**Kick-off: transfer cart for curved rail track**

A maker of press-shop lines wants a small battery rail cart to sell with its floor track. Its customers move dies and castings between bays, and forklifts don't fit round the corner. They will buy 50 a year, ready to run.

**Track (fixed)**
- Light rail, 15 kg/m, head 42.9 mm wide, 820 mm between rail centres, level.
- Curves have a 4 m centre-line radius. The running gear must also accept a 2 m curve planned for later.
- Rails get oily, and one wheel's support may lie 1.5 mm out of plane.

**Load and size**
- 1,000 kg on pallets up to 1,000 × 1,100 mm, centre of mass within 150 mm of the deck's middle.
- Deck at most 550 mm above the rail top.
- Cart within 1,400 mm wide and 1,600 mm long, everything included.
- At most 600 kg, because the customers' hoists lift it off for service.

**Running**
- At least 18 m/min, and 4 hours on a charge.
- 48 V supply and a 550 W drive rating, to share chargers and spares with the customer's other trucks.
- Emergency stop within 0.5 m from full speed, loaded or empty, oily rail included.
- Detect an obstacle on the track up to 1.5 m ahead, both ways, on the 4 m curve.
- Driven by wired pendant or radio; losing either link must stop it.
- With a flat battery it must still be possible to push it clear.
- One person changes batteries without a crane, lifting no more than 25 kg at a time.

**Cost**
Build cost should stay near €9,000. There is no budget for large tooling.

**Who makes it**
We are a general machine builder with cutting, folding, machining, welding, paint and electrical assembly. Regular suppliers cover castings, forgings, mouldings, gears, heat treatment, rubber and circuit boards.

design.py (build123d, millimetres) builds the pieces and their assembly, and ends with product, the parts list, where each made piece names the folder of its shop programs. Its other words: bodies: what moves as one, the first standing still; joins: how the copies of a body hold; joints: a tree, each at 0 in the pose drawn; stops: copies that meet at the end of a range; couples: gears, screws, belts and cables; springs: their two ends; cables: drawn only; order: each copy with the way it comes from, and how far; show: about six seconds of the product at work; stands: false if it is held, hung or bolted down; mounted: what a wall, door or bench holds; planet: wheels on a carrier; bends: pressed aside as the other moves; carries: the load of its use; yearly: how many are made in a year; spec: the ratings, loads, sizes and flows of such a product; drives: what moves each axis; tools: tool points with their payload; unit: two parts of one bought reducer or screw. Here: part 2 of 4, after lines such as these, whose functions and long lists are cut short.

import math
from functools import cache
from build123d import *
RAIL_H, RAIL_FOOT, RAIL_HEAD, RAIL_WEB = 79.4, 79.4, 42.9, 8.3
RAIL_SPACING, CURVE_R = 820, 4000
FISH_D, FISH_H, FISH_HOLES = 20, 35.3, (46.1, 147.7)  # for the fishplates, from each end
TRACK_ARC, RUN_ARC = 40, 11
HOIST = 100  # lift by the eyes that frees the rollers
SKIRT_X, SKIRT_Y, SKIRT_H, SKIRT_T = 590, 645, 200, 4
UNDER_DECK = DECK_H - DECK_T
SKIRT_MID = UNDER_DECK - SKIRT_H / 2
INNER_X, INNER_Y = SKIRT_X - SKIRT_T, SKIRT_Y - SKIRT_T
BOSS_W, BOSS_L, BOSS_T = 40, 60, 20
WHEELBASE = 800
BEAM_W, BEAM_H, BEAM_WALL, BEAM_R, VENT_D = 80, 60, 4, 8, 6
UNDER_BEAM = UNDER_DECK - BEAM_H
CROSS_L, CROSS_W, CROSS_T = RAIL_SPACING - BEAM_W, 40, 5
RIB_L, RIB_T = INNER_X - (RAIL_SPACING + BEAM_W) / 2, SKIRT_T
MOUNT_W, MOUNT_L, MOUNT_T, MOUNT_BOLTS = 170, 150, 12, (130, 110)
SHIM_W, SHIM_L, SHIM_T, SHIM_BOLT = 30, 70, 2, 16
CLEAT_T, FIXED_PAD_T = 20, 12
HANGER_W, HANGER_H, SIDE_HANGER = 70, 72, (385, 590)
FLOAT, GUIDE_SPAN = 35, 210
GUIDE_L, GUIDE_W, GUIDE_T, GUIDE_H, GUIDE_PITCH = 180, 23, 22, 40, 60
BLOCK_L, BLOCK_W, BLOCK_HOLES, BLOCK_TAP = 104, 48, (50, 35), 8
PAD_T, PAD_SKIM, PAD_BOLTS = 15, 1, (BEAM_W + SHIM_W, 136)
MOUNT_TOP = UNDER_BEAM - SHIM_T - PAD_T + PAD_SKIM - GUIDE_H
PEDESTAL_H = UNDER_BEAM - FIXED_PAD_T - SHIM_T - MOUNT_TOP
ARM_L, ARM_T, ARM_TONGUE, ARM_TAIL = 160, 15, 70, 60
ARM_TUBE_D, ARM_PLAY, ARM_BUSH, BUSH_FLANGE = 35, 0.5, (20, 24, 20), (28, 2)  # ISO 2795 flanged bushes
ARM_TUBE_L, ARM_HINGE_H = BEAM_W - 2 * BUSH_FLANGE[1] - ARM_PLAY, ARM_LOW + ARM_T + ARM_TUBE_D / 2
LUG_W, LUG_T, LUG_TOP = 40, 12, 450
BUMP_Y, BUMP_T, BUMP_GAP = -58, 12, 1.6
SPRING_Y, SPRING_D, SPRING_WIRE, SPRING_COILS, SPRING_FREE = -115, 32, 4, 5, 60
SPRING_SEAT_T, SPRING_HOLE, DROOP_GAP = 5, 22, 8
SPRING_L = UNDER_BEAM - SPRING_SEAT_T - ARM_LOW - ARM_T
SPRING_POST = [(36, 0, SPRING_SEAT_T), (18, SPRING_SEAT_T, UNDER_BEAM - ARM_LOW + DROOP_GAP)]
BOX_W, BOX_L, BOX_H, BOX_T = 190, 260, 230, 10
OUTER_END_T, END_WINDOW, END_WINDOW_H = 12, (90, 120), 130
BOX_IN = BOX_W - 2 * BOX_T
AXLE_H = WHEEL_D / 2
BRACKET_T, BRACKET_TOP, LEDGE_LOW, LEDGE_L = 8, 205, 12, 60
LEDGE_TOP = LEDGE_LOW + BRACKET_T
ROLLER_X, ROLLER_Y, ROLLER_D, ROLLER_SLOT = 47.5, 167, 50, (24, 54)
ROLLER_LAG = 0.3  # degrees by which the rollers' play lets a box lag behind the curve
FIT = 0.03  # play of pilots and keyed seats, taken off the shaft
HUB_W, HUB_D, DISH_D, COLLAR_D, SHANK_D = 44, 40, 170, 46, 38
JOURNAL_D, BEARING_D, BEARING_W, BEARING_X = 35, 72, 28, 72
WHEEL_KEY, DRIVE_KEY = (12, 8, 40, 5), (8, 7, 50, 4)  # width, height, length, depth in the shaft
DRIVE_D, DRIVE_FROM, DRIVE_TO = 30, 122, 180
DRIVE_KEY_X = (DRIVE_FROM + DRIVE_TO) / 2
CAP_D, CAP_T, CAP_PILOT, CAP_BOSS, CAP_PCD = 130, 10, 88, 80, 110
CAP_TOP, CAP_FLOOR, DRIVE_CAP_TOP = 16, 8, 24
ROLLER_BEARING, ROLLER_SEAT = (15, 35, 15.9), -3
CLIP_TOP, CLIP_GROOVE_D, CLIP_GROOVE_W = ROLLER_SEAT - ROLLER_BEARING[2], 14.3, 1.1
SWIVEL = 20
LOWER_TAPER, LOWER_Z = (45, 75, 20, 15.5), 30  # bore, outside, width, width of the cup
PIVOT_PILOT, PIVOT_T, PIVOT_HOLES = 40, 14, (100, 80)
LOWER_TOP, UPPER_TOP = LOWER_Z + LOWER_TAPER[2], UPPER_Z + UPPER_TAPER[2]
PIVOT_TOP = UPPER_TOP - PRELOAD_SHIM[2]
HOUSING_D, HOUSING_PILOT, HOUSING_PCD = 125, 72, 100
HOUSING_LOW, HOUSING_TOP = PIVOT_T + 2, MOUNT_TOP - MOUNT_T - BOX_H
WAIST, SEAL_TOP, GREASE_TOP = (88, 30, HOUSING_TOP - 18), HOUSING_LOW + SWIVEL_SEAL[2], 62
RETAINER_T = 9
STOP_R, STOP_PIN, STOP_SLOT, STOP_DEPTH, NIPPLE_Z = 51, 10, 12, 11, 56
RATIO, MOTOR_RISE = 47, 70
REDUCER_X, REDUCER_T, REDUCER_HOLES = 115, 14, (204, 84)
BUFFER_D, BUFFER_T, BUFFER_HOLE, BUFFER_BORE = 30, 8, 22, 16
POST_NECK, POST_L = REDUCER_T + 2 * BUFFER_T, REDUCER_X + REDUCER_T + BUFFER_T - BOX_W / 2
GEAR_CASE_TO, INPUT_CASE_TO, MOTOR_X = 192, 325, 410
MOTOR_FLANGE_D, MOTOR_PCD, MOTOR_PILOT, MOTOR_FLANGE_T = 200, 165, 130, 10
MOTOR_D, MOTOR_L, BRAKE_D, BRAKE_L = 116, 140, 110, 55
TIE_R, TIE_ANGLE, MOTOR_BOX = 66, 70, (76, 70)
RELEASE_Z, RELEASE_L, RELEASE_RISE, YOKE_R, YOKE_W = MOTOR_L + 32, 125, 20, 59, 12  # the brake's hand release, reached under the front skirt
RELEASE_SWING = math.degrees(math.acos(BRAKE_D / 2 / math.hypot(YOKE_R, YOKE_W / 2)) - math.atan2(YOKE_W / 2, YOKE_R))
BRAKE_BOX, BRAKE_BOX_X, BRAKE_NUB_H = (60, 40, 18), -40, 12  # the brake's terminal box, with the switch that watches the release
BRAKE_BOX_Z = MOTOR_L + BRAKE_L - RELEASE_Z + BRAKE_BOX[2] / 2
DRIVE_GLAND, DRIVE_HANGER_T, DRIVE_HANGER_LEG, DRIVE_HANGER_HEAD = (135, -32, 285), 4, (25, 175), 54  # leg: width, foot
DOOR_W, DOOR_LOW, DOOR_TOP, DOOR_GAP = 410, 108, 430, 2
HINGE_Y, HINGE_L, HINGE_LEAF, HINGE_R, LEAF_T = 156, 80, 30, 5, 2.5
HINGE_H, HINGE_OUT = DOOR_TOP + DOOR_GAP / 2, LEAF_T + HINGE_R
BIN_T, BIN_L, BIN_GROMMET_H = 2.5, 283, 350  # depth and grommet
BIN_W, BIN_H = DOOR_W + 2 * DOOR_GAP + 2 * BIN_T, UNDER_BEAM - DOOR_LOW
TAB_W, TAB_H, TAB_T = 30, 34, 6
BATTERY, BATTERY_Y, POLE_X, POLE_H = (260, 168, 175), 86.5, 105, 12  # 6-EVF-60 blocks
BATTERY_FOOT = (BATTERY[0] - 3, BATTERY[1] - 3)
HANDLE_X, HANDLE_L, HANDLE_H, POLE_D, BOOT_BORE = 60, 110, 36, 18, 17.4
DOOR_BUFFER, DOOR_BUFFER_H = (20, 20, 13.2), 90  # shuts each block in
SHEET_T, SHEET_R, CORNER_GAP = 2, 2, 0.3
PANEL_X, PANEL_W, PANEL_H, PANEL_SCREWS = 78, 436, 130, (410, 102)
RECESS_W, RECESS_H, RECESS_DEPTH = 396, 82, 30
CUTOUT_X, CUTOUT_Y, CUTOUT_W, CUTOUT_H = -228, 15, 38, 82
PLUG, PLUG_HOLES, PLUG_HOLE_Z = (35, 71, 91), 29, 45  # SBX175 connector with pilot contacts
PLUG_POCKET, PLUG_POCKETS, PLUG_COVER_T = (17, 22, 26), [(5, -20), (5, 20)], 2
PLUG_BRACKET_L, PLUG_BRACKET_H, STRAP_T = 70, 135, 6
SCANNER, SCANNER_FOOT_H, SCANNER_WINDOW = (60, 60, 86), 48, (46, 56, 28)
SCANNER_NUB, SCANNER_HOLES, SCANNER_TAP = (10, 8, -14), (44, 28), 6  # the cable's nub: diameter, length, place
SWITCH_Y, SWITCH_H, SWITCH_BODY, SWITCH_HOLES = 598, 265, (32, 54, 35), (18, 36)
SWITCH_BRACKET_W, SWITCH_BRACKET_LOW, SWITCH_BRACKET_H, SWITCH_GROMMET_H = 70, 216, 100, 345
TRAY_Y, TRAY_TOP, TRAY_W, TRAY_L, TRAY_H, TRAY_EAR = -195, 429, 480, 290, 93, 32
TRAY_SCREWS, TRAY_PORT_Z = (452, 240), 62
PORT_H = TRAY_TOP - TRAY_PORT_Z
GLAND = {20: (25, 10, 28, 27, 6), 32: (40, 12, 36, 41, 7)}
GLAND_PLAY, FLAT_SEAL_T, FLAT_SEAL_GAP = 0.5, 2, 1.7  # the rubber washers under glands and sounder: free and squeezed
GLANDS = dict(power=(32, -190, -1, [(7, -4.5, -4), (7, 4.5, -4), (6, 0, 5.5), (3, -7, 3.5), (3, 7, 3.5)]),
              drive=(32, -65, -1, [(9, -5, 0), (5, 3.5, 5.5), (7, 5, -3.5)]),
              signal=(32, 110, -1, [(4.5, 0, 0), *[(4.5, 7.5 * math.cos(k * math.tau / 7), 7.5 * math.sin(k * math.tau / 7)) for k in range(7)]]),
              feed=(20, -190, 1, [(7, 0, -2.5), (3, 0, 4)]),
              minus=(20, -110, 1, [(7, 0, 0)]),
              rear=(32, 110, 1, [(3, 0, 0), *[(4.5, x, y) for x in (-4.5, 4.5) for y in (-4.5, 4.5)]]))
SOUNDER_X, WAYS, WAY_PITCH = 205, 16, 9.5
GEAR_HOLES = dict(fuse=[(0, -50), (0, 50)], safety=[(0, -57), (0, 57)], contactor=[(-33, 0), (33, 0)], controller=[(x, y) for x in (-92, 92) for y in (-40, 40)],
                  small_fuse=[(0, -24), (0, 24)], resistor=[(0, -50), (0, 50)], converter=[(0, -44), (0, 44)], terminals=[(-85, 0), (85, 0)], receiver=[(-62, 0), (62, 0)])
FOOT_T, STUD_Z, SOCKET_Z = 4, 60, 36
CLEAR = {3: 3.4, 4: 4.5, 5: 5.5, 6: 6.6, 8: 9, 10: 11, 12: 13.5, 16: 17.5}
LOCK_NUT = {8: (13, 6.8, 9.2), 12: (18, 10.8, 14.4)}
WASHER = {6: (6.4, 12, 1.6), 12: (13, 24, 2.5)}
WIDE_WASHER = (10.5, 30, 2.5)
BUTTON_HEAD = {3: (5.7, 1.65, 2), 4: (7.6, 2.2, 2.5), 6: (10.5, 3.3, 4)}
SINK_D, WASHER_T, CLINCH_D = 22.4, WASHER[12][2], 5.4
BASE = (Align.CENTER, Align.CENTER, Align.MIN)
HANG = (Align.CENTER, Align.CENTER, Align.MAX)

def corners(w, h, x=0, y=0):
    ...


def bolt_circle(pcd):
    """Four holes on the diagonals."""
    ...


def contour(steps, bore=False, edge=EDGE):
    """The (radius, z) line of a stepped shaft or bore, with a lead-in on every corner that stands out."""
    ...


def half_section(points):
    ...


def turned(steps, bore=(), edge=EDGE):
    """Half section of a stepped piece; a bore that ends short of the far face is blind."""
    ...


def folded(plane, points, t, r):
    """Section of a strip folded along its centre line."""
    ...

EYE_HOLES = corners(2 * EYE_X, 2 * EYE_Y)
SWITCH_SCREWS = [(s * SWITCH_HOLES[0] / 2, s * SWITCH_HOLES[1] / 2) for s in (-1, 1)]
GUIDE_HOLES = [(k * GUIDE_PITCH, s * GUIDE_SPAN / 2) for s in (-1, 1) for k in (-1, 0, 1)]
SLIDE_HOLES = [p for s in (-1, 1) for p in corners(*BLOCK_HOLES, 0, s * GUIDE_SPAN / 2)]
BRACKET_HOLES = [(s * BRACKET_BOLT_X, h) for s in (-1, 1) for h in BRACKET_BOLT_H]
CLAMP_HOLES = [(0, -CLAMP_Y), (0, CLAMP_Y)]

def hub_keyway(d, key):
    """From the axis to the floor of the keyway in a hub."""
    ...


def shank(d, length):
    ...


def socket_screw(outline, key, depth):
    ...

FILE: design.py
@cache
def make_button_screw(d, length):
    head, high, key = BUTTON_HEAD[d]
    return socket_screw([*shank(d, length), (head / 2, 0), (head / 2, 0.15 * high), (0.42 * head, 0.55 * high), (0.24 * head, high), (0, high)], key, 0.6 * high)


@cache
def make_sunk_screw():
    return socket_screw([*shank(10, 30)[:3], (5, 5 - SINK_D / 2), (SINK_D / 2, 0), (0, 0)], 6, 4.4)


@cache
def make_lock_nut(d):
    flats, high, crown = LOCK_NUT[d]
    with BuildPart() as nut:
        with BuildSketch():
            RegularPolygon(flats / 2, 6, major_radius=False)
        extrude(amount=high)
        revolve(turned([(1.2 * flats, 0, high)], edge=0.105 * flats), Axis.Z, mode=Mode.INTERSECT)
        with Locations((0, 0, high)):
            Cone(0.47 * flats, 0.4 * flats, crown - high, align=BASE)
        Hole(d / 2)
    return nut.part


@cache
def make_clinch_nut():
    with BuildPart() as nut:
        Cylinder(7.9 / 2, 2, align=BASE)
        Cylinder(CLINCH_D / 2, 0.9, align=HANG)
        Hole(4 / 2)
    return nut.part


@cache
def make_ring(bore, d, high):
    """A plain washer, standoff or seal."""
    with BuildPart() as ring:
        Cylinder(d / 2, high, align=BASE)
        Hole(bore / 2)
    return ring.part


@cache
def make_stop_pin():
    with BuildPart() as pin:
        revolve(turned([(STOP_PIN + 0.015, 0, 26)], edge=1), Axis.Z)
    return pin.part


@cache
def make_key(width, height, length, depth):
    with BuildPart() as key:
        with BuildSketch():
            SlotOverall(length, width)
        extrude(amount=height)
    return key.part


@cache
def make_circlip():
    with BuildPart() as clip:
        with BuildSketch():
            with Locations((-0.5, 0)):
                Circle(8.9)
            with Locations((8.8, -2.4), (8.8, 2.4)):
                Circle(1.9)
                Circle(0.85, mode=Mode.SUBTRACT)
            Circle(CLIP_GROOVE_D / 2, mode=Mode.SUBTRACT)
            Rectangle(12, 1.4, align=(Align.MIN, Align.CENTER), mode=Mode.SUBTRACT)
        extrude(amount=-1)
    return clip.part


@cache
def make_eye_bolt():
    """DIN 580 M16."""
    with BuildPart() as eye:
        revolve(half_section([*shank(16, 27), (17.5, 0), (17.5, 5), (11, 12), (0, 12)]), Axis.Z)
        with Locations((0, 0, 31)):
            Torus(24.5, 7, rotation=(90, 0, 90))
    return eye.part


@cache
def make_grease_nipple():
    """DIN 71412 A, M8 x 1."""
    with BuildPart() as nipple:
        revolve(half_section([*shank(8, 6), (4, 4), (2.3, 6), (2.3, 8), (3.25, 9.5), (3.25, 10.5), (2, 12), (0, 12)]), Axis.Z)
        with BuildSketch(Plane.XY.offset(0.2)):
            RegularPolygon(4.5, 6, major_radius=False)
        extrude(amount=3.6)
    return nipple.part


def race(bore, d, width, play):
    """The line between a bearing's rings; the balls or rollers are drawn as a ridge on the inner ring."""
    r, ball = bore / 2 + (d - bore) * 0.165 + play, (d - bore) * 0.15
    return [(r, 0), (r, width * 0.3 - play), (r + ball, width * 0.3 - play), (r + ball, width * 0.7 + play), (r, width * 0.7 + play), (r, width)]


@cache
def make_inner_ring(bore, d, width):
    with BuildPart() as ring:
        revolve(half_section(race(bore, d, width, 0) + contour([(bore, 0, width)], True, 0.6)[::-1]), Axis.Z)
    return ring.part


@cache
def make_outer_ring(bore, d, width):
    inside, land = race(bore, d, width, 0.03), d / 2 - (d - bore) * 0.15
    seals = [(land, width), (land, width - 0.5), (inside[0][0], width - 0.5), *inside[-2:0:-1], (inside[0][0], 0.5), (land, 0.5), (land, 0)]
    with BuildPart() as ring:
        revolve(half_section(contour([(d, 0, width)], edge=0.6) + seals), Axis.Z)
    return ring.part


@cache
def make_taper_cone(bore, d, width, cup):
    """On its back face, with the caged rollers drawn as its taper."""
    rib, wide, narrow = bore / 2 + 8, d / 2 - 2.03, d / 2 - 6.03
    with BuildPart() as cone:
        revolve(half_section([(rib, 0), (rib, width - cup - 1), (wide, width - cup), (narrow, width)] + contour([(bore, 0, width)], True, 0.6)[::-1]), Axis.Z)
    return cone.part


@cache
def make_taper_cup(bore, d, width, cup):
    with BuildPart() as ring:
        revolve(half_section(contour([(d, width - cup, width)], edge=0.6) + [(d / 2 - 6, width), (d / 2 - 2, width - cup)]), Axis.Z)
    return ring.part


@cache
def make_arm_bush():
    """Origin under its flange."""
    bore, d, length = ARM_BUSH
    with BuildPart() as bush:
        revolve(turned([(d + 0.04, BUSH_FLANGE[1] - length, 0), (BUSH_FLANGE[0], 0, BUSH_FLANGE[1])], [(bore, BUSH_FLANGE[1] - length, BUSH_FLANGE[1])], 0.3), Axis.Z)
    return bush.part


@cache
def make_torque_buffer():
    """As the post's length squeezes it, by 0.5."""
    with BuildPart() as buffer:
        Cylinder(BUFFER_D / 2, BUFFER_T, align=BASE)
        Cylinder(BUFFER_HOLE / 2, REDUCER_T / 2, align=HANG)
        Hole(BUFFER_BORE / 2)
    return buffer.part


@cache
def make_door_buffer():
    with BuildPart() as buffer:
        with BuildSketch():
            RectangleRounded(*DOOR_BUFFER[:2], 4)
        extrude(amount=DOOR_BUFFER[2], taper=10)
    return buffer.part


@cache
def make_lip_seal(shaft, d, width):
    """As fitted, without the oversize of its rim and the preload of its lip"""
    r, rim = shaft / 2, d / 2
    with BuildPart() as seal:
        revolve(half_section([(r + 1, 0), (rim, 0), (rim, width - 0.6), (rim - 0.6, width), (rim - 2, width), (rim - 2, 2), (r + 2.5, 2), (r + 2.5, width - 1), (r + 1, width - 1), (r, width - 2.5), (r, width - 3.5), (r + 1, 2)]), Axis.Z)
    return seal.part


@cache
def make_grommet(bore, hole, sheet):
    r, rim, lip = bore / 2, hole / 2, 2
    with BuildPart() as grommet:
        revolve(half_section([(r, -lip), (rim, -lip), (rim + 1.2, -0.8), (rim + 1.2, 0), (rim, 0), (rim, sheet), (rim + 1.2, sheet), (rim + 1.2, sheet + 0.8), (rim, sheet + lip), (r, sheet + lip)]), Axis.Z)
    return grommet.part


@cache
def make_gland(name):
    """As tightened: body, cap nut and the rubber insert that seals and grips each cable are drawn as one"""
    m, _, _, holes = GLANDS[name]
    flats, length, high = GLAND[m][:3]
    with BuildPart() as gland:
        revolve(half_section([*shank(m, length), (0.47 * flats, 0), (0.47 * flats, high - 5), (0.35 * flats, high), (0, high)]), Axis.Z)
        for z, h in ((0, 5), (high / 2 - 4, high / 2 - 2)):
            with BuildSketch(Plane.XY.offset(z)):
                RegularPolygon(flats / 2, 6, major_radius=False)
            extrude(amount=h)
        for d, x, y in holes:
            with Locations((x, y)):
                Hole(d / 2)
    return gland.part


@cache
def make_gland_nut(m):
    flats, high = GLAND[m][3:]
    with BuildPart() as nut:
        with BuildSketch():
            RegularPolygon(flats / 2, 6, major_radius=False)
        extrude(amount=-high)
        Hole(m / 2)
    return nut.part


def guide_section(play):
    half = GUIDE_W / 2 + play
    right = [(half, 0), (half, 8 + play), (half - 3, 11 + play), (half - 3, 13 - play), (half, 16 - play), (half, GUIDE_T + play)]
    with BuildSketch(Plane.YZ) as section:
        Polygon(*right, *[(-y, z) for y, z in right[::-1]], align=None)
    return section.sketch


@cache
def make_guide_rail():
    with BuildPart() as rail:
        extrude(guide_section(0), amount=GUIDE_L / 2, both=True)
        with Locations((0, 0, GUIDE_T)):
            with GridLocations(GUIDE_PITCH, 0, 3, 1):
                CounterBoreHole(7 / 2, 11 / 2, 9)
    return rail.part


@cache
def make_guide_block():
    with BuildPart() as block:
        with Locations((0, 0, 5.5)):
            Box(BLOCK_L - 26, BLOCK_W, GUIDE_H - 5.5, align=BASE)
            Box(BLOCK_L, BLOCK_W - 2, GUIDE_H - 6.5, align=BASE)
        extrude(guide_section(0.03), amount=BLOCK_L, both=True, mode=Mode.SUBTRACT)
        with Locations(*[(x, y, GUIDE_H) for x, y in corners(*BLOCK_HOLES)]):
            Hole(6 / 2, BLOCK_TAP)
    return block.part


@cache
def make_rail(radius):
    centre = Axis((radius, 0, 0), (0, 0, 1))
    start = Plane.XZ.rotated((0, 0, -TRACK_ARC / 2))
    start.origin = Vector(radius, 0, 0) - start.x_dir * radius
    right = [(RAIL_FOOT / 2, 0), (RAIL_FOOT / 2, 5), (RAIL_WEB / 2, 13), (RAIL_WEB / 2, RAIL_H - 22), (RAIL_HEAD / 2, RAIL_H - 18), (RAIL_HEAD / 2, RAIL_H)]
    with BuildPart() as rail:
        with BuildSketch(start) as section:
            Polygon(*right, *[(-x, z) for x, z in right[::-1]], align=None)
            fillet(section.vertices().group_by(Axis.Y)[-1], 7)
            fillet(section.vertices().filter_by(lambda v: abs(v.X) < RAIL_WEB), 6)
        revolve(axis=centre, revolution_arc=TRACK_ARC)
        with Locations((radius, 0, FISH_H)):
            for angle in [s * (TRACK_ARC / 2 - math.degrees(along / radius)) for s in (-1, 1) for along in FISH_HOLES]:
                with PolarLocations(radius, 1, 180 + angle):
                    Cylinder(FISH_D / 2, RAIL_HEAD, rotation=(0, 90, 0), mode=Mode.SUBTRACT)
    return rail.part


def hinge_leaf(way, knuckles):
    with BuildPart() as leaf:
        with Locations((0, way * (HINGE_R + 0.5), -HINGE_OUT)):
            Box(HINGE_L, HINGE_LEAF - HINGE_R - 0.5, LEAF_T, align=(Align.CENTER, Align.MIN if way > 0 else Align.MAX, Align.MIN))
        for x, length in knuckles:
            with Locations((x, 0, 0)):
                Cylinder(HINGE_R, length, rotation=(0, 90, 0))
            with Locations((x, way * (HINGE_R - 1.5), -HINGE_OUT)):
                Box(length, HINGE_R, 2 * LEAF_T, align=BASE)
        Cylinder(2.5 if way > 0 else 2.55, HINGE_L, rotation=(0, 90, 0), mode=Mode.SUBTRACT)
    return leaf.part


@cache
def make_fixed_leaf():
    return hinge_leaf(1, [(-HINGE_L * 3 / 8, HINGE_L / 4), (HINGE_L * 3 / 8, HINGE_L / 4)])


@cache
def make_moving_leaf():
    return hinge_leaf(-1, [(0, HINGE_L / 2 - 0.4)])


@cache
def make_hinge_pin():
    with BuildPart() as pin:
        revolve(turned([(5, -HINGE_L / 2, HINGE_L / 2), (8, HINGE_L / 2, HINGE_L / 2 + 2)]), Axis.Z)
    return pin.part


# ---------------------------------------------------------------- bought: reducer, motor and brake; z along the axle, y up
GEAR_Z, GEAR_W, GEAR_D, PINION_D = 150, 24, 114, 25  # the stages between pinion and last wheel are left undrawn
CASE_RIB_X, CASE_RIBS = 77, [(24, 228, 76, 90), (62, 232, 92, -35)]  # on both flanks: middle, length, slant


@cache
def make_reducer_case():
    with BuildPart() as case:
        with BuildSketch(Plane.XY.offset(REDUCER_X)):
            RectangleRounded(REDUCER_HOLES[0] + 40, REDUCER_HOLES[1] + 40, 20)
            with Locations(*corners(*REDUCER_HOLES)):
                Circle(BUFFER_HOLE / 2, mode=Mode.SUBTRACT)
        extrude(amount=REDUCER_T)
        with BuildSketch(Plane.XY.offset(REDUCER_X + REDUCER_T)):
            Circle(65)
            with Locations((0, MOTOR_RISE)):
                RectangleRounded(150, 150, 27)
        extrude(amount=GEAR_CASE_TO - REDUCER_X - REDUCER_T)
        for z0, z1, across in ((GEAR_CASE_TO, 272, 146), (272, 282, 136), (282, 296, 150), (296, 302, 142), (302, INPUT_CASE_TO, 148)):
            with BuildSketch(Plane.XY.offset(z0)):
                with Locations((0, MOTOR_RISE)):
                    RectangleRounded(across, across, across / 2 - 48)
            extrude(amount=z1 - z0)
        with BuildSketch(Plane.YZ):
            for y, z, length, turn in CASE_RIBS:
                with Locations((y, z)):
                    SlotCenterToCenter(length, 8, rotation=turn)
        extrude(amount=CASE_RIB_X, both=True)
        with Locations((0, MOTOR_RISE, INPUT_CASE_TO)):
            Cone(50, 58, MOTOR_X - 14 - INPUT_CASE_TO, align=BASE)
        with Locations((0, MOTOR_RISE, MOTOR_X)):
            Cylinder(MOTOR_FLANGE_D / 2, 14, align=HANG)
            Hole(MOTOR_PILOT / 2, 4)
            Hole(32.1 / 2, 50)
            with Locations((0, 0, -42.5)):
                Cylinder(52.1 / 2, 15.1, mode=Mode.SUBTRACT)
            Hole((PINION_D + 0.1) / 2, MOTOR_X - GEAR_Z + 1)
            with Locations(*bolt_circle(MOTOR_PCD)):
                Hole(10 / 2, 14)
        with Locations((0, 0, REDUCER_X)):
            Hole(CAP_BOSS / 2 + 3, 6)
            Hole(45.1 / 2, DRIVE_TO + 6 - REDUCER_X)
        with Locations((0, 0, GEAR_Z - 0.1)):
            Cylinder(GEAR_D / 2 + 2, GEAR_W + 0.2, align=BASE, mode=Mode.SUBTRACT)
    return case.part


@cache
def make_reducer_output():
    with BuildPart() as output:
        revolve(turned([(45, DRIVE_FROM, GEAR_Z), (GEAR_D, GEAR_Z, GEAR_Z + GEAR_W), (45, GEAR_Z + GEAR_W, DRIVE_TO + 4)], [(DRIVE_D, DRIVE_FROM, DRIVE_TO + 4)]), Axis.Z)
        Box(hub_keyway(DRIVE_D, DRIVE_KEY), DRIVE_KEY[0], 2 * DRIVE_TO, align=(Align.MIN, Align.CENTER, Align.MIN), mode=Mode.SUBTRACT)
    return output.part


@cache
def make_reducer_input():
    with BuildPart() as quill:
        revolve(turned([(PINION_D, GEAR_Z - MOTOR_X, -50), (52, -50, -35), (32, -35, -5)]), Axis.Z)
        Hole(19 / 2, 42)
        Box(12.3, 6, 42, align=(Align.MIN, Align.CENTER, Align.MAX), mode=Mode.SUBTRACT)
    return quill.part


@cache
def make_motor_stator():
    with BuildPart() as stator:
        revolve(turned([(MOTOR_PILOT - FIT, -3.5, 0), (MOTOR_FLANGE_D, 0, MOTOR_FLANGE_T), (MOTOR_D, MOTOR_FLANGE_T, MOTOR_L)],
                       [(20.06, -3.5, 19.9), (61, 19.9, MOTOR_L - 19.9), (20.06, MOTOR_L - 19.9, MOTOR_L)]), Axis.Z)
        with Locations((0, 0, MOTOR_L)):
            with PolarLocations(TIE_R - 6, 2, TIE_ANGLE):
                Box(28, 18, 12, align=HANG)
        with PolarLocations(TIE_R, 2, TIE_ANGLE):
            Cylinder(7 / 2, MOTOR_L, align=BASE, mode=Mode.SUBTRACT)
        with Locations((MOTOR_BOX[0] - 6, 0, MOTOR_BOX[1])):
            Box(40, 56, 64)
        with Locations(*bolt_circle(MOTOR_PCD)):
            Hole(CLEAR[10] / 2)
    return stator.part


@cache
def make_motor_tie_bolt():
    with BuildPart() as bolt:
        Cylinder(7 / 2, MOTOR_L + 16, align=BASE)
        with BuildSketch(Plane.XY.offset(MOTOR_L)):
            RegularPolygon(6, 6, major_radius=False)
        extrude(amount=12)
    return bolt.part


@cache
def make_motor_rotor():
    """With its keyed shaft and the brake's friction disc."""
    with BuildPart() as rotor:
        revolve(turned([(19, -40, -4), (20, -4, 20), (60, 20, MOTOR_L - 20), (20, MOTOR_L - 20, MOTOR_L + 10), (84, MOTOR_L + 10, MOTOR_L + 18)]), Axis.Z)
        with Locations((0, 0, -22)):
            Box(12, 6, 28, align=(Align.MIN, Align.CENTER, Align.CENTER))
    return rotor.part


@cache
def make_motor_brake():
    with BuildPart() as brake:
        revolve(turned([(BRAKE_D, MOTOR_L, MOTOR_L + BRAKE_L)], [(30, MOTOR_L, MOTOR_L + 9.8), (88, MOTOR_L + 9.8, MOTOR_L + 18.2)], 1), Axis.Z)
        with Locations(Pos(0, 0, RELEASE_Z) * Rot(0, 0, -RELEASE_RISE)):
            with Locations((0, -BRAKE_D / 2), (0, BRAKE_D / 2)):
                Cylinder(6.1 / 2, 12, rotation=(90, 0, 0), mode=Mode.SUBTRACT)
    return brake.part


@cache
def make_brake_lever():
    with BuildPart() as lever:
        with BuildSketch():
            Circle(YOKE_R + 4)
            Circle(YOKE_R, mode=Mode.SUBTRACT)
            split(bisect_by=Plane.YZ.offset(YOKE_W / 2), keep=Keep.BOTTOM)
        extrude(amount=YOKE_W / 2, both=True)
        with Locations((0, -BRAKE_D / 2), (0, BRAKE_D / 2)):
            Cylinder(6 / 2, 11, rotation=(90, 0, 0))
        with BuildSketch(Plane.YZ.offset(-YOKE_R - 2)):
            Circle(8 / 2)
        extrude(amount=YOKE_R + 2 - RELEASE_L)
        with Locations((-RELEASE_L, 0)):
            Sphere(25 / 2)
    return lever.part


@cache
def make_brake_switch():
    """On the brake's end face. The lever at rest holds its plunger in and both contacts closed; the plunger is drawn fast"""
    with BuildPart() as switch:
        with BuildSketch(Plane.XY.offset(BRAKE_BOX_Z)):
            with Locations((BRAKE_BOX_X, 0)):
                RectangleRounded(*BRAKE_BOX[:2], 4)
        extrude(amount=BRAKE_BOX[2] / 2, both=True)
        with Locations((-YOKE_R - 2, 0, YOKE_W / 2)):
            Cylinder(6 / 2, BRAKE_BOX_Z - YOKE_W / 2, align=BASE)
        with Locations((BRAKE_BOX_X, BRAKE_BOX[1] / 2, BRAKE_BOX_Z)):
            Cylinder(15 / 2, BRAKE_NUB_H, rotation=(-90, 0, 0), align=BASE)
    return switch.part


# ---------------------------------------------------------------- bought: switchgear; a panel's face is z = 0
STEM_D, STEM_L = 12, 10
KNOB_H, KNOB_CAP, SOCKET_FLANGE = 23, (18, 1), (42, 3)


@cache
def make_bezel(d, high, barrel=22, length=14, stem=0):
    """The front of a panel device, with its threaded barrel."""
    with BuildPart() as bezel:
        revolve(turned([(barrel, -length, 0), (d, 0, high)], edge=1), Axis.Z)
        if stem:
            with Locations((0, 0, high)):
                Hole(stem / 2, STEM_L)
    return bezel.part


@cache
def make_block(w, h, length, barrel=22):
    """The body behind the panel, which screws onto the barrel and ends in its socket."""
    with BuildPart() as block:
        with BuildSketch():
            RectangleRounded(w, h, 4)
        extrude(amount=8 - length)
        Box(w - 10, 12, length, align=HANG)
        Hole(barrel / 2, 14)
    return block.part


@cache
def make_ring_nut(bore, d, high):
    with BuildPart() as nut:
        Cylinder(d / 2, high, align=HANG)
        Hole(bore / 2)
    return nut.part


@cache
def make_mushroom(d, stem, high, dish=0):
    with BuildPart() as knob:
        revolve(half_section([(0, 0), (d / 4, 0), (d / 4, stem - 3), (d / 2, stem), (d / 2, high), (0, high)]), Axis.Z)
        fillet(knob.edges().group_by(Axis.Z)[-1], (high - stem) * 0.6)
        if dish:
            with Locations((0, 0, high)):
                Cone(dish / 2 - 2, dish / 2, 1, align=HANG, mode=Mode.SUBTRACT)
        Cylinder(STEM_D / 2, STEM_L, align=HANG)
    return knob.part


@cache
def make_selector_knob():
    with BuildPart() as knob:
        Cylinder(12.5, 5, align=BASE)
        with BuildSketch():
            SlotOverall(27, 8, rotation=45)
        extrude(amount=18)
        Cylinder(STEM_D / 2, STEM_L, align=HANG)
    return knob.part


@cache
def make_speed_dial():
    blank = make_bezel(42, 3, stem=STEM_D)
    with BuildPart() as dial:
        add(blank)
        with Locations((0, 0, 3)):
            with PolarLocations(17.5, 11, -45, 270, endpoint=True):
                Box(4, 0.8, 0.6, mode=Mode.SUBTRACT)
    return dial.part


@cache
def make_speed_knob():
    with BuildPart() as knob:
        revolve(half_section([(0, 0), (14.5, 0), (14.5, 5), (12, 7), (11, KNOB_H - 1), (10, KNOB_H), (0, KNOB_H)]), Axis.Z)
        with Locations((0, 0, 8)):
            with PolarLocations(13, 10):
                Cylinder(2.4, 16, align=BASE, mode=Mode.SUBTRACT)
        with Locations((0, 0, KNOB_H)):
            Hole(KNOB_CAP[0] / 2, KNOB_CAP[1])
        Cylinder(STEM_D / 2, STEM_L, align=HANG)
    return knob.part


@cache
def make_knob_cap():
    """The metal disc in the knob's face, with the pointer that the dial is read by."""
    with BuildPart() as cap:
        Cylinder(KNOB_CAP[0] / 2, KNOB_CAP[1], align=HANG)
        with Locations((KNOB_CAP[0] / 2, 0)):
            Box(7, 1, 0.6, align=(Align.MAX, Align.CENTER, Align.CENTER), mode=Mode.SUBTRACT)
    return cap.part


@cache
def make_pendant_socket():
    blank, (across, t) = make_bezel(34, 8, stem=STEM_D), SOCKET_FLANGE
    with BuildPart() as socket_:
        with BuildSketch() as flange:
            Rectangle(across, across / 2, align=(Align.CENTER, Align.MAX))
            fillet(flange.vertices().group_by(Axis.Y)[0], 4)
            Circle(across / 2)
            Circle(STEM_D, mode=Mode.SUBTRACT)
        extrude(amount=t)
        add(blank)
    return socket_.part


@cache
def make_socket_cap():
    with BuildPart() as cap:
        revolve(turned([(31, 0, 14)], edge=1.5), Axis.Z)
        with Locations((0, -17, 11)):
            Box(7, 14, 3)
        Cylinder(STEM_D / 2, STEM_L, align=HANG)
    return cap.part


@cache
def make_meter():
    blank = make_bezel(58, 8, 52, 42)
    with BuildPart() as meter:
        add(blank)
        with Locations((0, 0, 8)):
            Hole(47 / 2, 3)
        with Locations((0, 10, 5)):
            with GridLocations(3.2, 0, 10, 1):
                Box(2.2, 6, 2, mode=Mode.SUBTRACT)
        for y, window in ((0, (32, 3)), (-11, (22, 8))):
            with Locations((0, y, 5)):
                Box(*window, 2, mode=Mode.SUBTRACT)
        Box(24, 12, 50, align=HANG)
    return meter.part


@cache
def make_antenna():
    with BuildPart() as antenna:
        revolve(half_section([*shank(12, 14), (35, 0), (35, 18), (0, 18)]), Axis.Z)
        fillet(antenna.edges().group_by(Axis.Z)[-1], 10)
    return antenna.part


@cache
def make_charging_plug():
    with BuildPart() as plug:
        with BuildSketch():
            RectangleRounded(*PLUG[:2], 2)
        extrude(amount=-PLUG[2])
        with Locations(*PLUG_POCKETS):
            Box(*PLUG_POCKET, align=HANG, mode=Mode.SUBTRACT)
        with Locations((-8, -4), (-8, 4)):
            Box(7, 7, 20, align=HANG, mode=Mode.SUBTRACT)
        with BuildSketch(Plane.YZ):
            with Locations((-PLUG_HOLES / 2, -PLUG_HOLE_Z), (PLUG_HOLES / 2, -PLUG_HOLE_Z)):
                Circle(CLEAR[6] / 2)
        extrude(amount=PLUG[0], both=True, mode=Mode.SUBTRACT)
    return plug.part


@cache
def make_plug_cover():
    """Two spigots hold it in the connector's pockets; it is pulled by its rib."""
    with BuildPart() as cover:
        with BuildSketch():
            RectangleRounded(*PLUG[:2], 2)
        extrude(amount=PLUG_COVER_T)
        with BuildSketch(Plane.XY.offset(PLUG_COVER_T)):
            SlotOverall(36, 5, rotation=90)
        extrude(amount=6, taper=10)
        with Locations(*PLUG_POCKETS):
            Box(PLUG_POCKET[0] + 0.2, PLUG_POCKET[1] + 0.2, 8, align=HANG)
    return cover.part


@cache
def make_scanner():
    """Standing on its foot, out of which its cable comes."""
    (across, deep, high), (neck, head, window) = SCANNER, SCANNER_WINDOW
    with BuildPart() as scanner:
        with BuildSketch():
            RectangleRounded(across, deep, 8)
        extrude(amount=SCANNER_FOOT_H)
        Cylinder(neck / 2, high, align=BASE)
        with Locations((0, 0, SCANNER_FOOT_H + window)):
            Cylinder(head / 2, high - SCANNER_FOOT_H - window, align=BASE)
        with Locations((0, SCANNER_NUB[2])):
            Cylinder(SCANNER_NUB[0] / 2, SCANNER_NUB[1], align=HANG)
        with Locations(*corners(*SCANNER_HOLES)):
            Cylinder(4 / 2, SCANNER_TAP, align=BASE, mode=Mode.SUBTRACT)
    return scanner.part


SWITCH_HEAD_Y, SWITCH_GLAND_Y = -SWITCH_BODY[1] / 2 - 13, SWITCH_BODY[1] / 2 + 14


@cache
def make_limit_switch():
    with BuildPart() as switch:
        with BuildSketch():
            RectangleRounded(*SWITCH_BODY[:2], 3)
            with Locations((0, SWITCH_HEAD_Y + 1)):
                RectangleRounded(26, 28, 3)
        extrude(amount=SWITCH_BODY[2])
        with Locations((0, SWITCH_GLAND_Y - 8, SWITCH_BODY[2] / 2)):
            Cylinder(8, 16, rotation=(90, 0, 0))
        with Locations(*SWITCH_SCREWS):
            Hole(CLEAR[5] / 2)
    return switch.part


@cache
def make_switch_lever():
    with BuildPart() as lever:
        Cylinder(9, 11, align=BASE)
        with BuildSketch(Plane.XY.offset(5)):
            with Locations((0, -15)):
                SlotCenterToCenter(30, 11, rotation=90)
        extrude(amount=4)
        with Locations((0, -30, 9)):
            Cylinder(9, 8, align=BASE)
    return lever.part


@cache
def make_battery():
    strap = [(s * HANDLE_L / 2, BATTERY[2] + h) for s, h in ((-1, 0), (-1, HANDLE_H), (1, HANDLE_H), (1, 0))]
    with BuildPart() as battery:
        with BuildSketch():
            RectangleRounded(*BATTERY_FOOT, 6)
        extrude(amount=BATTERY[2] - 22)
        with BuildSketch(Plane.XY.offset(BATTERY[2])):
            RectangleRounded(*BATTERY[:2], 7)
        extrude(amount=-22)
        with Locations((-POLE_X, 0, BATTERY[2]), (POLE_X, 0, BATTERY[2])):
            Cylinder(POLE_D / 2, POLE_H, align=BASE)
        for x in (-HANDLE_X, HANDLE_X):
            extrude(folded(Plane.YZ.offset(x), strap, 3, 8), amount=10, both=True)
    return battery.part


@cache
def make_pole_cover():
    with BuildPart() as cover:
        Cylinder(POLE_D / 2 + 2, POLE_H + 6, align=BASE)
        fillet(cover.edges().group_by(Axis.Z)[-1], 4)
        Cylinder(BOOT_BORE / 2, POLE_H + 2, align=BASE, mode=Mode.SUBTRACT)
        Hole(7 / 2)
    return cover.part


# Switchgear and fuses: body, and where its studs and keyed sockets stand
GEAR_BODY = dict(fuse=(34, 86, 30), safety=(76, 100, 23), contactor=(50, 48, 48), controller=(168, 110, 30), small_fuse=(22, 34, 28), resistor=(40, 85, 20), converter=(74, 74, 28), terminals=(156, 30, 30), receiver=(110, 60, 28))
STUDS = dict(contactor=[(-12, 12), (12, -12)], controller=[(-70, 35), (-30, -35)])
SOCKETS = dict(fuse=[(0, -30), (0, 30)], small_fuse=[(0, -9), (0, 9)], safety=[(25, -30), (25, 30)], controller=[(-30, 35), (0, 35), (35, 35), (65, 35), (15, 0)],
               resistor=[(0, -30), (0, 30)], converter=[(-18, -18), (18, 0)], receiver=[(5, 15), (20, -12)])


@cache
def make_gear(name):
    w, l, h = GEAR_BODY[name]
    holes = GEAR_HOLES[name]
    with BuildPart() as gear:
        with BuildSketch():
            RectangleRounded(max(w, 2 * holes[-1][0] + 14), max(l, 2 * holes[-1][1] + 14), 3)
        extrude(amount=FOOT_T)
        with BuildSketch():
            RectangleRounded(w, l, 3)
        extrude(amount=h)
        for x, y in STUDS.get(name, []):
            with Locations((x, y)):
                Cylinder(7, STUD_Z, align=BASE)
        for x, y in SOCKETS.get(name, []):
            with Locations((x, y)):
                Box(20, 14, SOCKET_Z, align=BASE)
        if name in ("controller", "converter"):
            with Locations((w / 4, -l / 3, h)):
                with GridLocations(6, 0, round(w / 14), 1):
                    Box(2, l / 4, 6, align=BASE)
        if name == "terminals":
            with Locations((0, 0, h)):
                with GridLocations(WAY_PITCH, 0, WAYS, 1):
                    Box(8, 20, SOCKET_Z - h, align=BASE)
        with Locations(*holes):
            Hole(CLEAR[4] / 2)
    return gear.part


# ---------------------------------------------------------------- where the pieces stand, what carries them, and their order
X, Y, Z = Vector(1, 0, 0), Vector(0, 1, 0), Vector(0, 0, 1)
AT, BODIES, JOINS, JOINTS, STOPS, SPRINGS = {}, {"track": [], "frame": []}, [], [], [], []


def face(origin, x, z):
    return Plane(origin, x_dir=x, z_dir=z).location


def point(at, *p):
    return [round(v, 4) for v in (at * Pos(*p)).position]


def heading(at, v):
    return [round(c, 6) for c in (at * Pos(v)).position - at.position]


def place(piece, body, *spots):
    """Stands copies of a piece on a body, and gives their names."""
    known = AT.setdefault(piece, [])
    names = [f"{piece}-{len(known) + k + 1}" for k in range(len(spots))]
    known += spots
    BODIES.setdefault(body, []).extend(names)
    return names


def pattern(at, holes, z=0, turn=Location()):
    return [at * Pos(x, y, z) * turn for x, y in holes]


def join(how, copies, *others):
    JOINS.extend([a, b, how] for a in copies for group in others for b in group)
    return copies


def put(copies, at=None, way=None, travel=0):
    return {"put": copies, "from": heading(at, way), "travel": travel} if at else {"put": copies}


def group(name, steps, at, way, travel):
    """Built aside, and then put on as one."""
    return [{"group": name, "steps": steps}, put([f"@{name}"], at, way, travel)]


def joint(name, kind, on, at, axis, **more):
    JOINTS.append({"name": name, "type": kind, "on": on, "moves": name, "at": point(at, 0, 0, 0), "axis": heading(at, axis), **more})


CART, FLIP, TURN = Pos(0, 0, RAIL_H), Rot(180, 0, 0), Rot(0, 0, 180)
FRONT = CART * face((0, -SKIRT_Y, SKIRT_MID), X, -Y)
LEFT = CART * face((-SKIRT_X, 0, SKIRT_MID), -Y, -X)
REAR, RIGHT = TURN * FRONT, TURN * LEFT
INSIDE = Pos(0, 0, -SKIRT_T)
LEFT_BIN = CART * Pos(BIN_L / 2 - INNER_X, 0, DOOR_LOW)
TRAY = CART * Pos(0, TRAY_Y, TRAY_TOP) * FLIP
PANEL = FRONT * Pos(PANEL_X, 0, -RECESS_DEPTH)

RAIL_R = {-1: CURVE_R + RAIL_SPACING / 2, 1: CURVE_R - RAIL_SPACING / 2}
PIVOT_R = {side: math.sqrt(r**2 - ROLLER_Y**2) for side, r in RAIL_R.items()}
CHORD = {side: math.asin(WHEELBASE / 2 / r) for side, r in PIVOT_R.items()}
CURVE_X = PIVOT_R[-1] * math.cos(CHORD[-1]) - RAIL_SPACING / 2
PIVOT_X = {side: CURVE_X - PIVOT_R[side] * math.cos(CHORD[side]) for side in RAIL_R}
FLOATED = PIVOT_X[1] - RAIL_SPACING / 2
UNITS = {"front left": (-1, -1), "rear left": (-1, 1), "front right": (1, -1), "rear right": (1, 1)}
DRIVEN, SPRUNG = "front left", "rear left"
ARM, RELEASE = f"{SPRUNG} arm", "brake release"
ARM_RANGE = [-math.degrees(DROOP_GAP / (ARM_L - SPRING_Y + WIDE_WASHER[1] / 2)), math.degrees(BUMP_GAP / (ARM_L - BUMP_Y))]
LIFTED = {"travel.slide": HOIST}


def steer(unit):
    side, end = UNITS[unit]
    return -end * (math.degrees(CHORD[side]) - ROLLER_LAG)


def swivel_at(unit):
    side, end = UNITS[unit]
    return CART * Pos(PIVOT_X[side], end * WHEELBASE / 2, 0) * Rot(0, 0, 90 + 90 * end)


def box_at(unit):
    return swivel_at(unit) * Rot(0, 0, steer(unit))


def pad_at(unit, h):
    side, end = UNITS[unit]
    return CART * Pos(side * RAIL_SPACING / 2, end * WHEELBASE / 2, h) * FLIP


def at_bolts(at, pitch, way, t):
    """Shims or cleats, t thick, at four bolts: their slots point inward, and they reach away from the middle (1) or toward it (-1)."""
    w, l = pitch
    return [at * face((i * w / 2, j * l / 2, t * (i * j * way < 0)), i * X, i * j * way * Z) for i in (-1, 1) for j in (-1, 1)]


def arm_hinge(s=1, out=0):
    return swivel_at(SPRUNG) * face((s * out, ARM_L, ARM_HINGE_H), s * Y, s * X)


def spring_post():
    return swivel_at(SPRUNG) * Pos(0, SPRING_Y, UNDER_BEAM) * FLIP


def bump_stop():
    return swivel_at(SPRUNG) * face((0, BUMP_Y, UNDER_BEAM), -X, Y)


def weld_frame():
    """MAG fillet and stitch welds, with the deck lying on its face."""
    below, middle = (CART, -Z, 220), UNDER_DECK - BEAM_H / 2
    deck = place("Deck", "frame", CART * Pos(0, 0, UNDER_DECK))
    longs = join("weld", place("Long beam", "frame", *[CART * Pos(s * RAIL_SPACING / 2, 0, middle) * Rot(0, 0, 90) for s in (-1, 1)]), deck)
    channels = [CART * face((0, (k * WHEELBASE + back * CROSS_W) / 2, middle), X, -back * Y) for k, back in ((-1, -1), (0, -1), (1, 1))]
    crosses = join("weld", place("Cross beam", "frame", *channels), deck, longs)
    steps = [put(deck), put(longs, *below), put(crosses, *below)]
    bosses = join("weld", place("Eye boss", "frame", *pattern(CART, EYE_HOLES, UNDER_DECK - BOSS_T)), deck)
    steps.append(put(bosses, *below))
    steps.append(put(join("weld", place("Tray post", "frame", *pattern(TRAY, corners(*TRAY_SCREWS), 0, FLIP)), deck), *below))
    hangers = [(face((GLANDS["rear"][1], (WHEELBASE + SHEET_T) / 2, UNDER_BEAM), X, -Y), crosses[2]), (face((0, 0, UNDER_BEAM), Y, X), crosses[1]),
               *[(face((SIDE_HANGER[0], end * SIDE_HANGER[1], UNDER_BEAM), -Y, -X), longs[1]) for end in (-1, 1)]]
    steps += [put(join("weld", place("Cable hanger", "frame", CART * at), [beam]), *below) for at, beam in hangers]
    ribs = {}
    for k, side in enumerate((-1, 1)):
        lines = [s * y for s in (-1, 1) for y in (WHEELBASE / 2, DOOR_W / 2 + DOOR_GAP + RIB_T / 2)]
        ribs[k] = join("weld", place("Rib", "frame", *[CART * face((side * (INNER_X - RIB_L / 2), y + RIB_T / 2, middle), X, -Y) for y in lines]), deck, [longs[k]])
        steps.append(put(ribs[k], *below))
    for unit, (side, end) in UNITS.items():
        over = [longs[side > 0]]
        if unit == SPRUNG:  # the lugs are welded against a spacer of the sleeve's length, and then reamed in line
            steps += [put(join("weld", place("Arm lug", "frame", *[arm_hinge(s, BEAM_W / 2) for s in (-1, 1)]), over), *below),
                      put(join("weld", place("Bump stop", "frame", bump_stop()), over), *below),
                      put(join("weld", place("Spring post", "frame", spring_post()), over), *below)]
        elif side < 0:
            pedestal = join("weld", place("Pedestal", "frame", pad_at(unit, UNDER_BEAM)), over)
            pad = join("weld", place("Fixed pad", "frame", pad_at(unit, UNDER_BEAM - PEDESTAL_H)), pedestal)
            steps += group(f"{unit} pad", [put(pad), put(pedestal, CART, Z, 50)], *below)
        else:
            steps.append(put(join("weld", place("Cleat", "frame", *at_bolts(pad_at(unit, UNDER_BEAM + CLEAT_T), PAD_BOLTS, 1, CLEAT_T)), over), *below))
    sides = [place(name, "frame", at * INSIDE) for name, at in (("Left skirt", LEFT), ("Right skirt", RIGHT))]
    ends = [place(name, "frame", at * INSIDE) for name, at in (("Front skirt", FRONT), ("Rear skirt", REAR))]
    for k, skirt in enumerate(sides):
        steps.append(put(join("weld", skirt, deck, ribs[k], bosses[2 * k:2 * k + 2]), *below))
    for skirt in ends:
        steps.append(put(join("weld", skirt, deck, longs, *sides), *below))
    plug_bracket = place("Plug bracket", "frame", CART * face((CUTOUT_X + PLUG[0] / 2 + STRAP_T, -INNER_Y, UNDER_DECK), Y, -X))
    steps.append(put(join("weld", plug_bracket, deck, ends[0]), *below))
    steps.append(put(join("weld", place("Switch bracket", "frame", *pattern(RIGHT, [(s * SWITCH_Y, SWITCH_BRACKET_LOW - SKIRT_MID) for s in (-1, 1)])), sides[1]), RIGHT, Z, 30))
    for k, (name, at, wall) in enumerate((("left", LEFT_BIN, LEFT), ("right", TURN * LEFT_BIN, RIGHT))):
        box = join("weld", place("Battery box", "frame", at), [longs[k]], sides[k], ribs[k][1::2])
        straps = join("weld", place("Floor strap", "frame", *pattern(at, CLAMP_HOLES, BIN_T)), box)
        back = join("weld", place("Box back", "frame", at * face((BIN_L / 2, 0, 0), Y, X)), box)
        tabs = join("weld", place("Door tab", "frame", *[at * face((TAB_T * (s > 0) - BIN_L / 2, s * (BIN_W / 2 - BIN_T), BIN_T), -s * Y, -s * X) for s in (-1, 1)]), box)
        steps += group(f"{name} battery box", [put(box), put(straps, at, Z, 310), put(back, at, X, 20), put(tabs, at, -X, 20)], CART, -Z, 320)
        steps.append(put(join("weld", place("Fixed hinge leaf", "frame", *hinges(wall)), sides[k]), wall, Z, 30))
    return steps


def hinges(wall):
    return pattern(wall, [(s * HINGE_Y, HINGE_H - SKIRT_MID) for s in (-1, 1)], HINGE_OUT)


def hang_fixed(unit, fixed):
    """Each way of hanging a swivel gives its plate's steps and thickness, and the steps before and after it goes on the frame."""
    before = [put(place("Shim", "frame", *at_bolts(pad_at(unit, MOUNT_TOP + SHIM_T), MOUNT_BOLTS, -1, SHIM_T)), CART, -Z, 100)]
    after = [put(place("Cap screw M12x25", "frame", *pattern(fixed, corners(*MOUNT_BOLTS), HOUSING_TOP, FLIP)), CART, -Z, 40)]
    return [put(place("Swivel plate", "frame", fixed * Pos(0, 0, HOUSING_TOP)), CART, Z, 20)], MOUNT_T, before, after


def hang_floating(unit, fixed):
    """The pad is welded to its stops and milled on its own, and then bolted on."""
    carrier, at = f"{unit} float", pad_at(unit, UNDER_BEAM - SHIM_T)
    seat, lines, seated = at * Pos(0, 0, PAD_T - PAD_SKIM), [(0, s * GUIDE_SPAN / 2) for s in (-1, 1)], HOUSING_TOP - WASHER[6][2]
    pad, plate = place("Slide pad", "frame", at), place("Slide plate", carrier, fixed * Pos(0, 0, HOUSING_TOP))
    stops = join("weld", place("Float stop", "frame", *[at * face((s * (MOUNT_W / 2 + FLOAT), 0, PAD_T), -s * Y, s * X) for s in (-1, 1)]), pad)
    before = [put(place("Shim", "frame", *at_bolts(pad_at(unit, UNDER_BEAM), PAD_BOLTS, 1, SHIM_T)), CART, -Z, 150),
              *group(f"{unit} pad", [put(pad), put(stops, CART, -Z, 60)], CART, -Z, 220),
              put(place("Cap screw M12x35", "frame", *pattern(at, corners(*PAD_BOLTS), PAD_T)), CART, -Z, 50),
              put(place("Guide rail", "frame", *pattern(seat, lines)), CART, -Z, 150),
              put(place("Cap screw M6x25", "frame", *pattern(seat, GUIDE_HOLES, GUIDE_T - 9)), CART, -Z, 40),
              {"put": place("Guide block", carrier, *pattern(seat * Pos(FLOATED, 0, 0), lines)), "path": [[-155, 0, 0], [0, 0, -300]]}]
    after = [put(place("Washer M6", carrier, *pattern(fixed, SLIDE_HOLES, seated)), CART, -Z, 40), put(place("Cap screw M6x20", carrier, *pattern(fixed, SLIDE_HOLES, seated, FLIP)), CART, -Z, 40)]
    joint(carrier, "slide", "frame", fixed * Pos(0, 0, HOUSING_TOP + MOUNT_T + GUIDE_H / 2), X * -UNITS[unit][1], range=[-FLOAT - FLOATED, FLOAT - FLOATED], after=LIFTED)
    STOPS.extend({"joint": carrier, "at": s * FLOAT - FLOATED, "between": [*plate, stop]} for s, stop in zip((-1, 1), stops))
    return [put(plate, CART, Z, 20)], MOUNT_T, before, after


def hang_sprung(unit, fixed):
    post, end, cheek = spring_post(), SPRING_POST[-1][2], BEAM_W / 2 + LUG_T
    plate = place("Arm plate", ARM, fixed * Pos(0, 0, HOUSING_TOP))
    tube = join("weld", place("Arm tube", ARM, arm_hinge()), plate)
    arm = [put(plate), put(tube, CART, Z, 20)]
    for s in (-1, 1):
        arm.append(put(join("press", place("Arm bush", ARM, arm_hinge(s, ARM_TUBE_L / 2)), tube), arm_hinge(s), Z, 25))
    arm.append(put(place("Arm sleeve", "frame", arm_hinge()), arm_hinge(), Z, 90))
    spring, droop = place("Arm spring", "frame", post * Pos(0, 0, SPRING_SEAT_T)), place("Wide washer M10", "frame", post * Pos(0, 0, end))
    buffer = join("glue", place("Bump buffer", "frame", bump_stop()), ["Bump stop-1"])
    after = [put(place("Fitted bolt M12x125", "frame", arm_hinge(-1, cheek)), arm_hinge(-1), Z, 140),
             put(place("Washer M12", "frame", arm_hinge(1, cheek)), arm_hinge(1), Z, 30),
             put(place("Lock nut M12", "frame", arm_hinge(1, cheek + WASHER_T)), arm_hinge(1), Z, 30),
             put(droop, CART, -Z, 20), put(place("Bolt M10x20", "frame", post * Pos(0, 0, end + WIDE_WASHER[2])), CART, -Z, 30)]
    joint(ARM, "hinge", "frame", arm_hinge(-1), Z, range=ARM_RANGE, after=LIFTED, holds_by="load")
    STOPS.extend({"joint": ARM, "at": angle, "between": plate + stop} for angle, stop in zip(ARM_RANGE, (droop, ["Bump stop-1"])))
    SPRINGS.append({"copy": spring[0], "from": ["frame", point(post, 0, 0, SPRING_SEAT_T)], "to": [ARM, point(post, 0, 0, SPRING_SEAT_T + SPRING_L)]})
    return group(ARM, arm, CART, Z, 20), ARM_T, [put(buffer, bump_stop(), Z, 20), put(spring, CART, -Z, 150)], after


def build_swivel(unit):
    fixed, turning, box = swivel_at(unit) * Pos(0, 0, BOX_H), box_at(unit) * Pos(0, 0, BOX_H), f"{unit} swivel"
    carrier, hang = (f"{unit} float", hang_floating) if UNITS[unit][0] > 0 else (ARM, hang_sprung) if unit == SPRUNG else ("frame", hang_fixed)
    plate, t, before, after = hang(unit, fixed)
    housing, pivot = place("Swivel housing", carrier, fixed), place("Pivot", box, turning)
    pin = join("press", place("Stop pin", box, turning * Pos(0, -STOP_R, 0)), pivot)
    lower, upper = Pos(0, 0, LOWER_Z), Pos(0, 0, UPPER_TOP) * FLIP
    steps = [put(housing),
             put(join("press", place("Lower taper cone", box, turning * lower), pivot) + join("press", place("Lower taper cup", carrier, fixed * lower), housing), CART, -Z, 50),
             put(join("press", place("Swivel seal", carrier, fixed * Pos(0, 0, HOUSING_LOW)), housing), CART, -Z, 20),
             put(place("Upper taper cone", box, turning * upper) + join("press", place("Upper taper cup", carrier, fixed * upper), housing), CART, Z, 50),
             *group(f"{unit} pivot", [put(pivot), put(pin, CART, Z, 30)], CART, -Z, 100),
             put(place("Preload shim", box, turning * Pos(0, 0, PIVOT_TOP)), CART, Z, 30),
             put(place("Retainer", box, turning * Pos(0, 0, UPPER_TOP)), CART, Z, 40),
             put(place("Bolt M12x25", box, turning * Pos(0, 0, UPPER_TOP + RETAINER_T)), CART, Z, 50),
             put(place("Grease nipple", carrier, fixed * face((0, WAIST[0] / 2, NIPPLE_Z), X, Y)), fixed, Y, 20),
             *plate, put(place("Sunk screw M10x30", carrier, *pattern(fixed, bolt_circle(HOUSING_PCD), HOUSING_TOP + t)), CART, Z, 40)]
    swing = [s * SWIVEL - steer(unit) for s in (-1, 1)]
    joint(box, "hinge", carrier, fixed * Pos(0, 0, LOWER_TOP), Z, range=swing, after=LIFTED)
    STOPS.extend({"joint": box, "at": angle, "between": pin + housing} for angle in swing)
    return [*before, *group(f"{unit} swivel", steps, CART, -Z, 260), *after]


def fit_rollers(unit, end):
    steps, box = [], f"{unit} swivel"
    for s, hand in ((-1, "a"), (1, "b")):
        at, name = box_at(unit) * Pos(s * ROLLER_X, end * ROLLER_Y, 0), f"{unit} {'outer' if end < 0 else 'inner'} roller {hand}"
        roller, stud = place("Roller" if end < 0 else "Inner roller", name, at), place("Roller stud", box, at)
        rings = place("Roller bearing inner ring", box, at * Pos(0, 0, CLIP_TOP)) + join("press", place("Roller bearing outer ring", name, at * Pos(0, 0, CLIP_TOP)), roller)
        clip = join("snap", place("Circlip", box, at * Pos(0, 0, CLIP_TOP)), stud)
        steps += group(name, [put(roller), put(rings, CART, -Z, 35), put(stud, CART, Z, 35), put(clip, CART, -Z, 20)], CART, -Z, 60)
        steps += [put(place("Washer M12", box, at * Pos(0, 0, LEDGE_TOP)), CART, Z, 40), put(place("Lock nut M12", box, at * Pos(0, 0, LEDGE_TOP + WASHER_T)), CART, Z, 40)]
        joint(name, "hinge", box, at * Pos(0, 0, CLIP_TOP + ROLLER_BEARING[2] / 2), Z)
    return steps


def axle_at(unit, s=1):
    return box_at(unit) * face((0, 0, AXLE_H), s * Y, s * X)


def fit_gland(name, body, at, sheet):
    return [put(place(f"{name.title()} gland", body, at), at, Z, 20), put(place(f"Gland nut M{GLANDS[name][0]}", body, at * Pos(0, 0, -sheet)), at, -Z, 15)]


def gland_at(name):
    """On its sealing washer outside the tray, in the cart's own frame."""
    _, x, wall, _ = GLANDS[name]
    return face((x, TRAY_Y + wall * (TRAY_L / 2 + SHEET_T + FLAT_SEAL_GAP), PORT_H), -wall * X, wall * Y)


# In the driven box's own frame
DRIVE_HANGER_AT = face(DRIVE_GLAND, X, -Y)
DRIVE_GLAND_AT = DRIVE_HANGER_AT * TURN
RELEASE_AT = face((MOTOR_X + RELEASE_Z, 0, AXLE_H + MOTOR_RISE), Y, X) * Rot(0, 0, -RELEASE_RISE)


def fit_drive(unit):
    at, box, rotor = axle_at(unit), f"{unit} swivel", "motor rotor"
    motor = at * Pos(0, MOTOR_RISE, MOTOR_X)
    release, posts, post_top = box_at(unit) * RELEASE_AT, corners(*REDUCER_HOLES), BOX_W / 2 + POST_L
    joint(rotor, "hinge", box, motor, Z)
    joint(RELEASE, "hinge", box, release, -Y, range=[0, RELEASE_SWING], holds_by=["Brake lever-1", "Motor brake-1"])
    return [put(place("Drive key", f"{unit} wheel", at * face((DRIVE_D / 2 - DRIVE_KEY[3], 0, DRIVE_KEY_X), Z, X)), at, X, 20),
            put(place("Reducer post", box, *pattern(at, posts, post_top, FLIP)), at, Z, 30),
            put(place("Torque buffer", box, *pattern(at, posts, REDUCER_X, FLIP)), at, Z, 40),
            put(place("Reducer case", box, at) + place("Reducer output", f"{unit} wheel", at) + place("Reducer input", rotor, motor), at, Z, 100),
            put(place("Torque buffer", box, *pattern(at, posts, REDUCER_X + REDUCER_T)), at, Z, 30),
            put(place("Wide washer M10", box, *pattern(at, posts, post_top)), at, Z, 20),
            put(place("Bolt M10x55", box, *pattern(at, posts, post_top + WIDE_WASHER[2])), at, Z, 65),
            put(place("Motor stator", box, motor) + place("Motor rotor", rotor, motor) + place("Motor brake", box, motor) + place("Brake lever", RELEASE, release)
                + place("Brake switch", box, release) + place("Motor tie bolt", box, *[motor * Rot(0, 0, TIE_ANGLE + a) * Pos(TIE_R, 0, 0) for a in (0, 180)]), at, Z, 60),
            put(place("Bolt M10x25", box, *pattern(motor, bolt_circle(MOTOR_PCD), MOTOR_FLANGE_T)), at, Z, 35),
            *fit_gland("drive", box, box_at(unit) * DRIVE_GLAND_AT, DRIVE_HANGER_T)]


def build_wheel_box(unit):
    """The side plates are bored flat, and then welded on a mandrel through both bores."""
    at, box, spin, driven = box_at(unit), f"{unit} swivel", f"{unit} wheel", unit == DRIVEN
    top = place("Top plate", box, at * Pos(0, 0, BOX_H - BOX_T))
    sides = [join("weld", place("Drive side plate" if driven and s > 0 else "Side plate", box, axle_at(unit, s) * Pos(0, 0, BOX_IN / 2)), top) for s in (-1, 1)]
    outer = join("weld", place("Outer end plate", box, at * face((0, OUTER_END_T - BOX_L / 2, 0), X, -Y)), top, *sides)
    inner = join("weld", place("Inner end plate", box, at * face((0, BOX_L / 2 - BOX_T, 0), -X, Y)), top, *sides)
    tail = join("weld", place("Inner ledge", box, at * Pos(0, ROLLER_Y, LEDGE_LOW) * TURN), inner)
    steps = [put(top), put(sides[0] + sides[1], at, -Z, 30), put(outer, at, -Y, 30), put(inner, at, Y, 30), put(tail, at, -Z, 20)]
    if driven:
        steps.append(put(join("weld", place("Drive hanger", box, at * DRIVE_HANGER_AT * Pos(0, 0, -DRIVE_HANGER_T)), top, sides[1]), at, X, 20))
    steps += fit_rollers(unit, 1)

    line = axle_at(unit)
    shaft = place("Drive axle" if driven else "Idle axle", spin, line)
    key = place("Wheel key", spin, line * face((HUB_D / 2 - WHEEL_KEY[3], 0, 0), Z, X))
    steps += [put(join("press", place("Wheel", spin, line), shaft), at, -Z, 240), *group(f"{unit} axle", [put(shaft), put(key, line, X, 20)], at, X, 200),
              put(place("Wheel spacer", spin, line * Pos(0, 0, -BEARING_X)), at, -X, 80)]
    for s in (-1, 1):
        out, open_cap = axle_at(unit, s), driven and s > 0
        seat = out * Pos(0, 0, BOX_W / 2)
        cap = place("Drive cap" if open_cap else "Bearing cap", box, seat)
        rings = join("press", place("Wheel bearing inner ring", spin, out * Pos(0, 0, BEARING_X)), shaft) + place("Wheel bearing outer ring", box, out * Pos(0, 0, BEARING_X))
        closer = join("press", place("Axle seal", box, seat * Pos(0, 0, DRIVE_CAP_TOP) * FLIP), cap) if open_cap else place("Grease nipple", box, seat * Pos(0, 0, CAP_TOP))
        steps += [put(rings, out, Z, 140), put(cap, out, Z, 140), put(place("Bolt M10x20", box, *pattern(seat, bolt_circle(CAP_PCD), CAP_T)), out, Z, 30), put(closer, out, Z, 100)]
    joint(spin, "hinge", box, line, Z)
    if driven:
        steps += fit_drive(unit)

    front = at * face((0, -BOX_L / 2, 0), X, -Y)
    foot = place("Outer ledge", box, at * Pos(0, -ROLLER_Y, LEDGE_LOW))
    plate = join("weld", place("Bracket plate", box, front), foot)
    gussets = join("weld", place("Gusset", box, *[at * face((x, -BOX_L / 2 - BRACKET_T, LEDGE_TOP), -Y, -X) for x in (BRACKET_T - BOX_W / 2, BOX_W / 2)]), foot, plate)
    steps += group(f"{unit} bracket", [put(foot), put(plate, at, Z, 20), put(gussets, at, -Y, 60), *fit_rollers(unit, -1)], at, -Y, 30)
    steps += [put(place("Washer M12", box, *pattern(front, BRACKET_HOLES, BRACKET_T)), front, Z, 50), put(place("Bolt M12x25", box, *pattern(front, BRACKET_HOLES, BRACKET_T + WASHER_T)), front, Z, 50)]
    return [*group(f"{unit} wheel box", steps, CART, -Z, 250), put(place("Cap screw M10x20", box, *pattern(at, corners(*PIVOT_HOLES), BOX_H - BOX_T, FLIP)), CART, -Z, 240)]


def fit_device(at, sheet, front, block, knob=None, high=0, cap=None):
    """A panel device: its front goes through the hole, and its block screws on from behind."""
    head = place(front, "frame", at)
    if knob:
        head = head + join("press", place(knob, "frame", at * Pos(0, 0, high)), head)
    if cap:
        head = head + place(cap, "frame", at * Pos(0, 0, high + KNOB_H))
    return [put(head, at, Z, 60), put(place(block, "frame", at * Pos(0, 0, -sheet)), at, -Z, 50)]
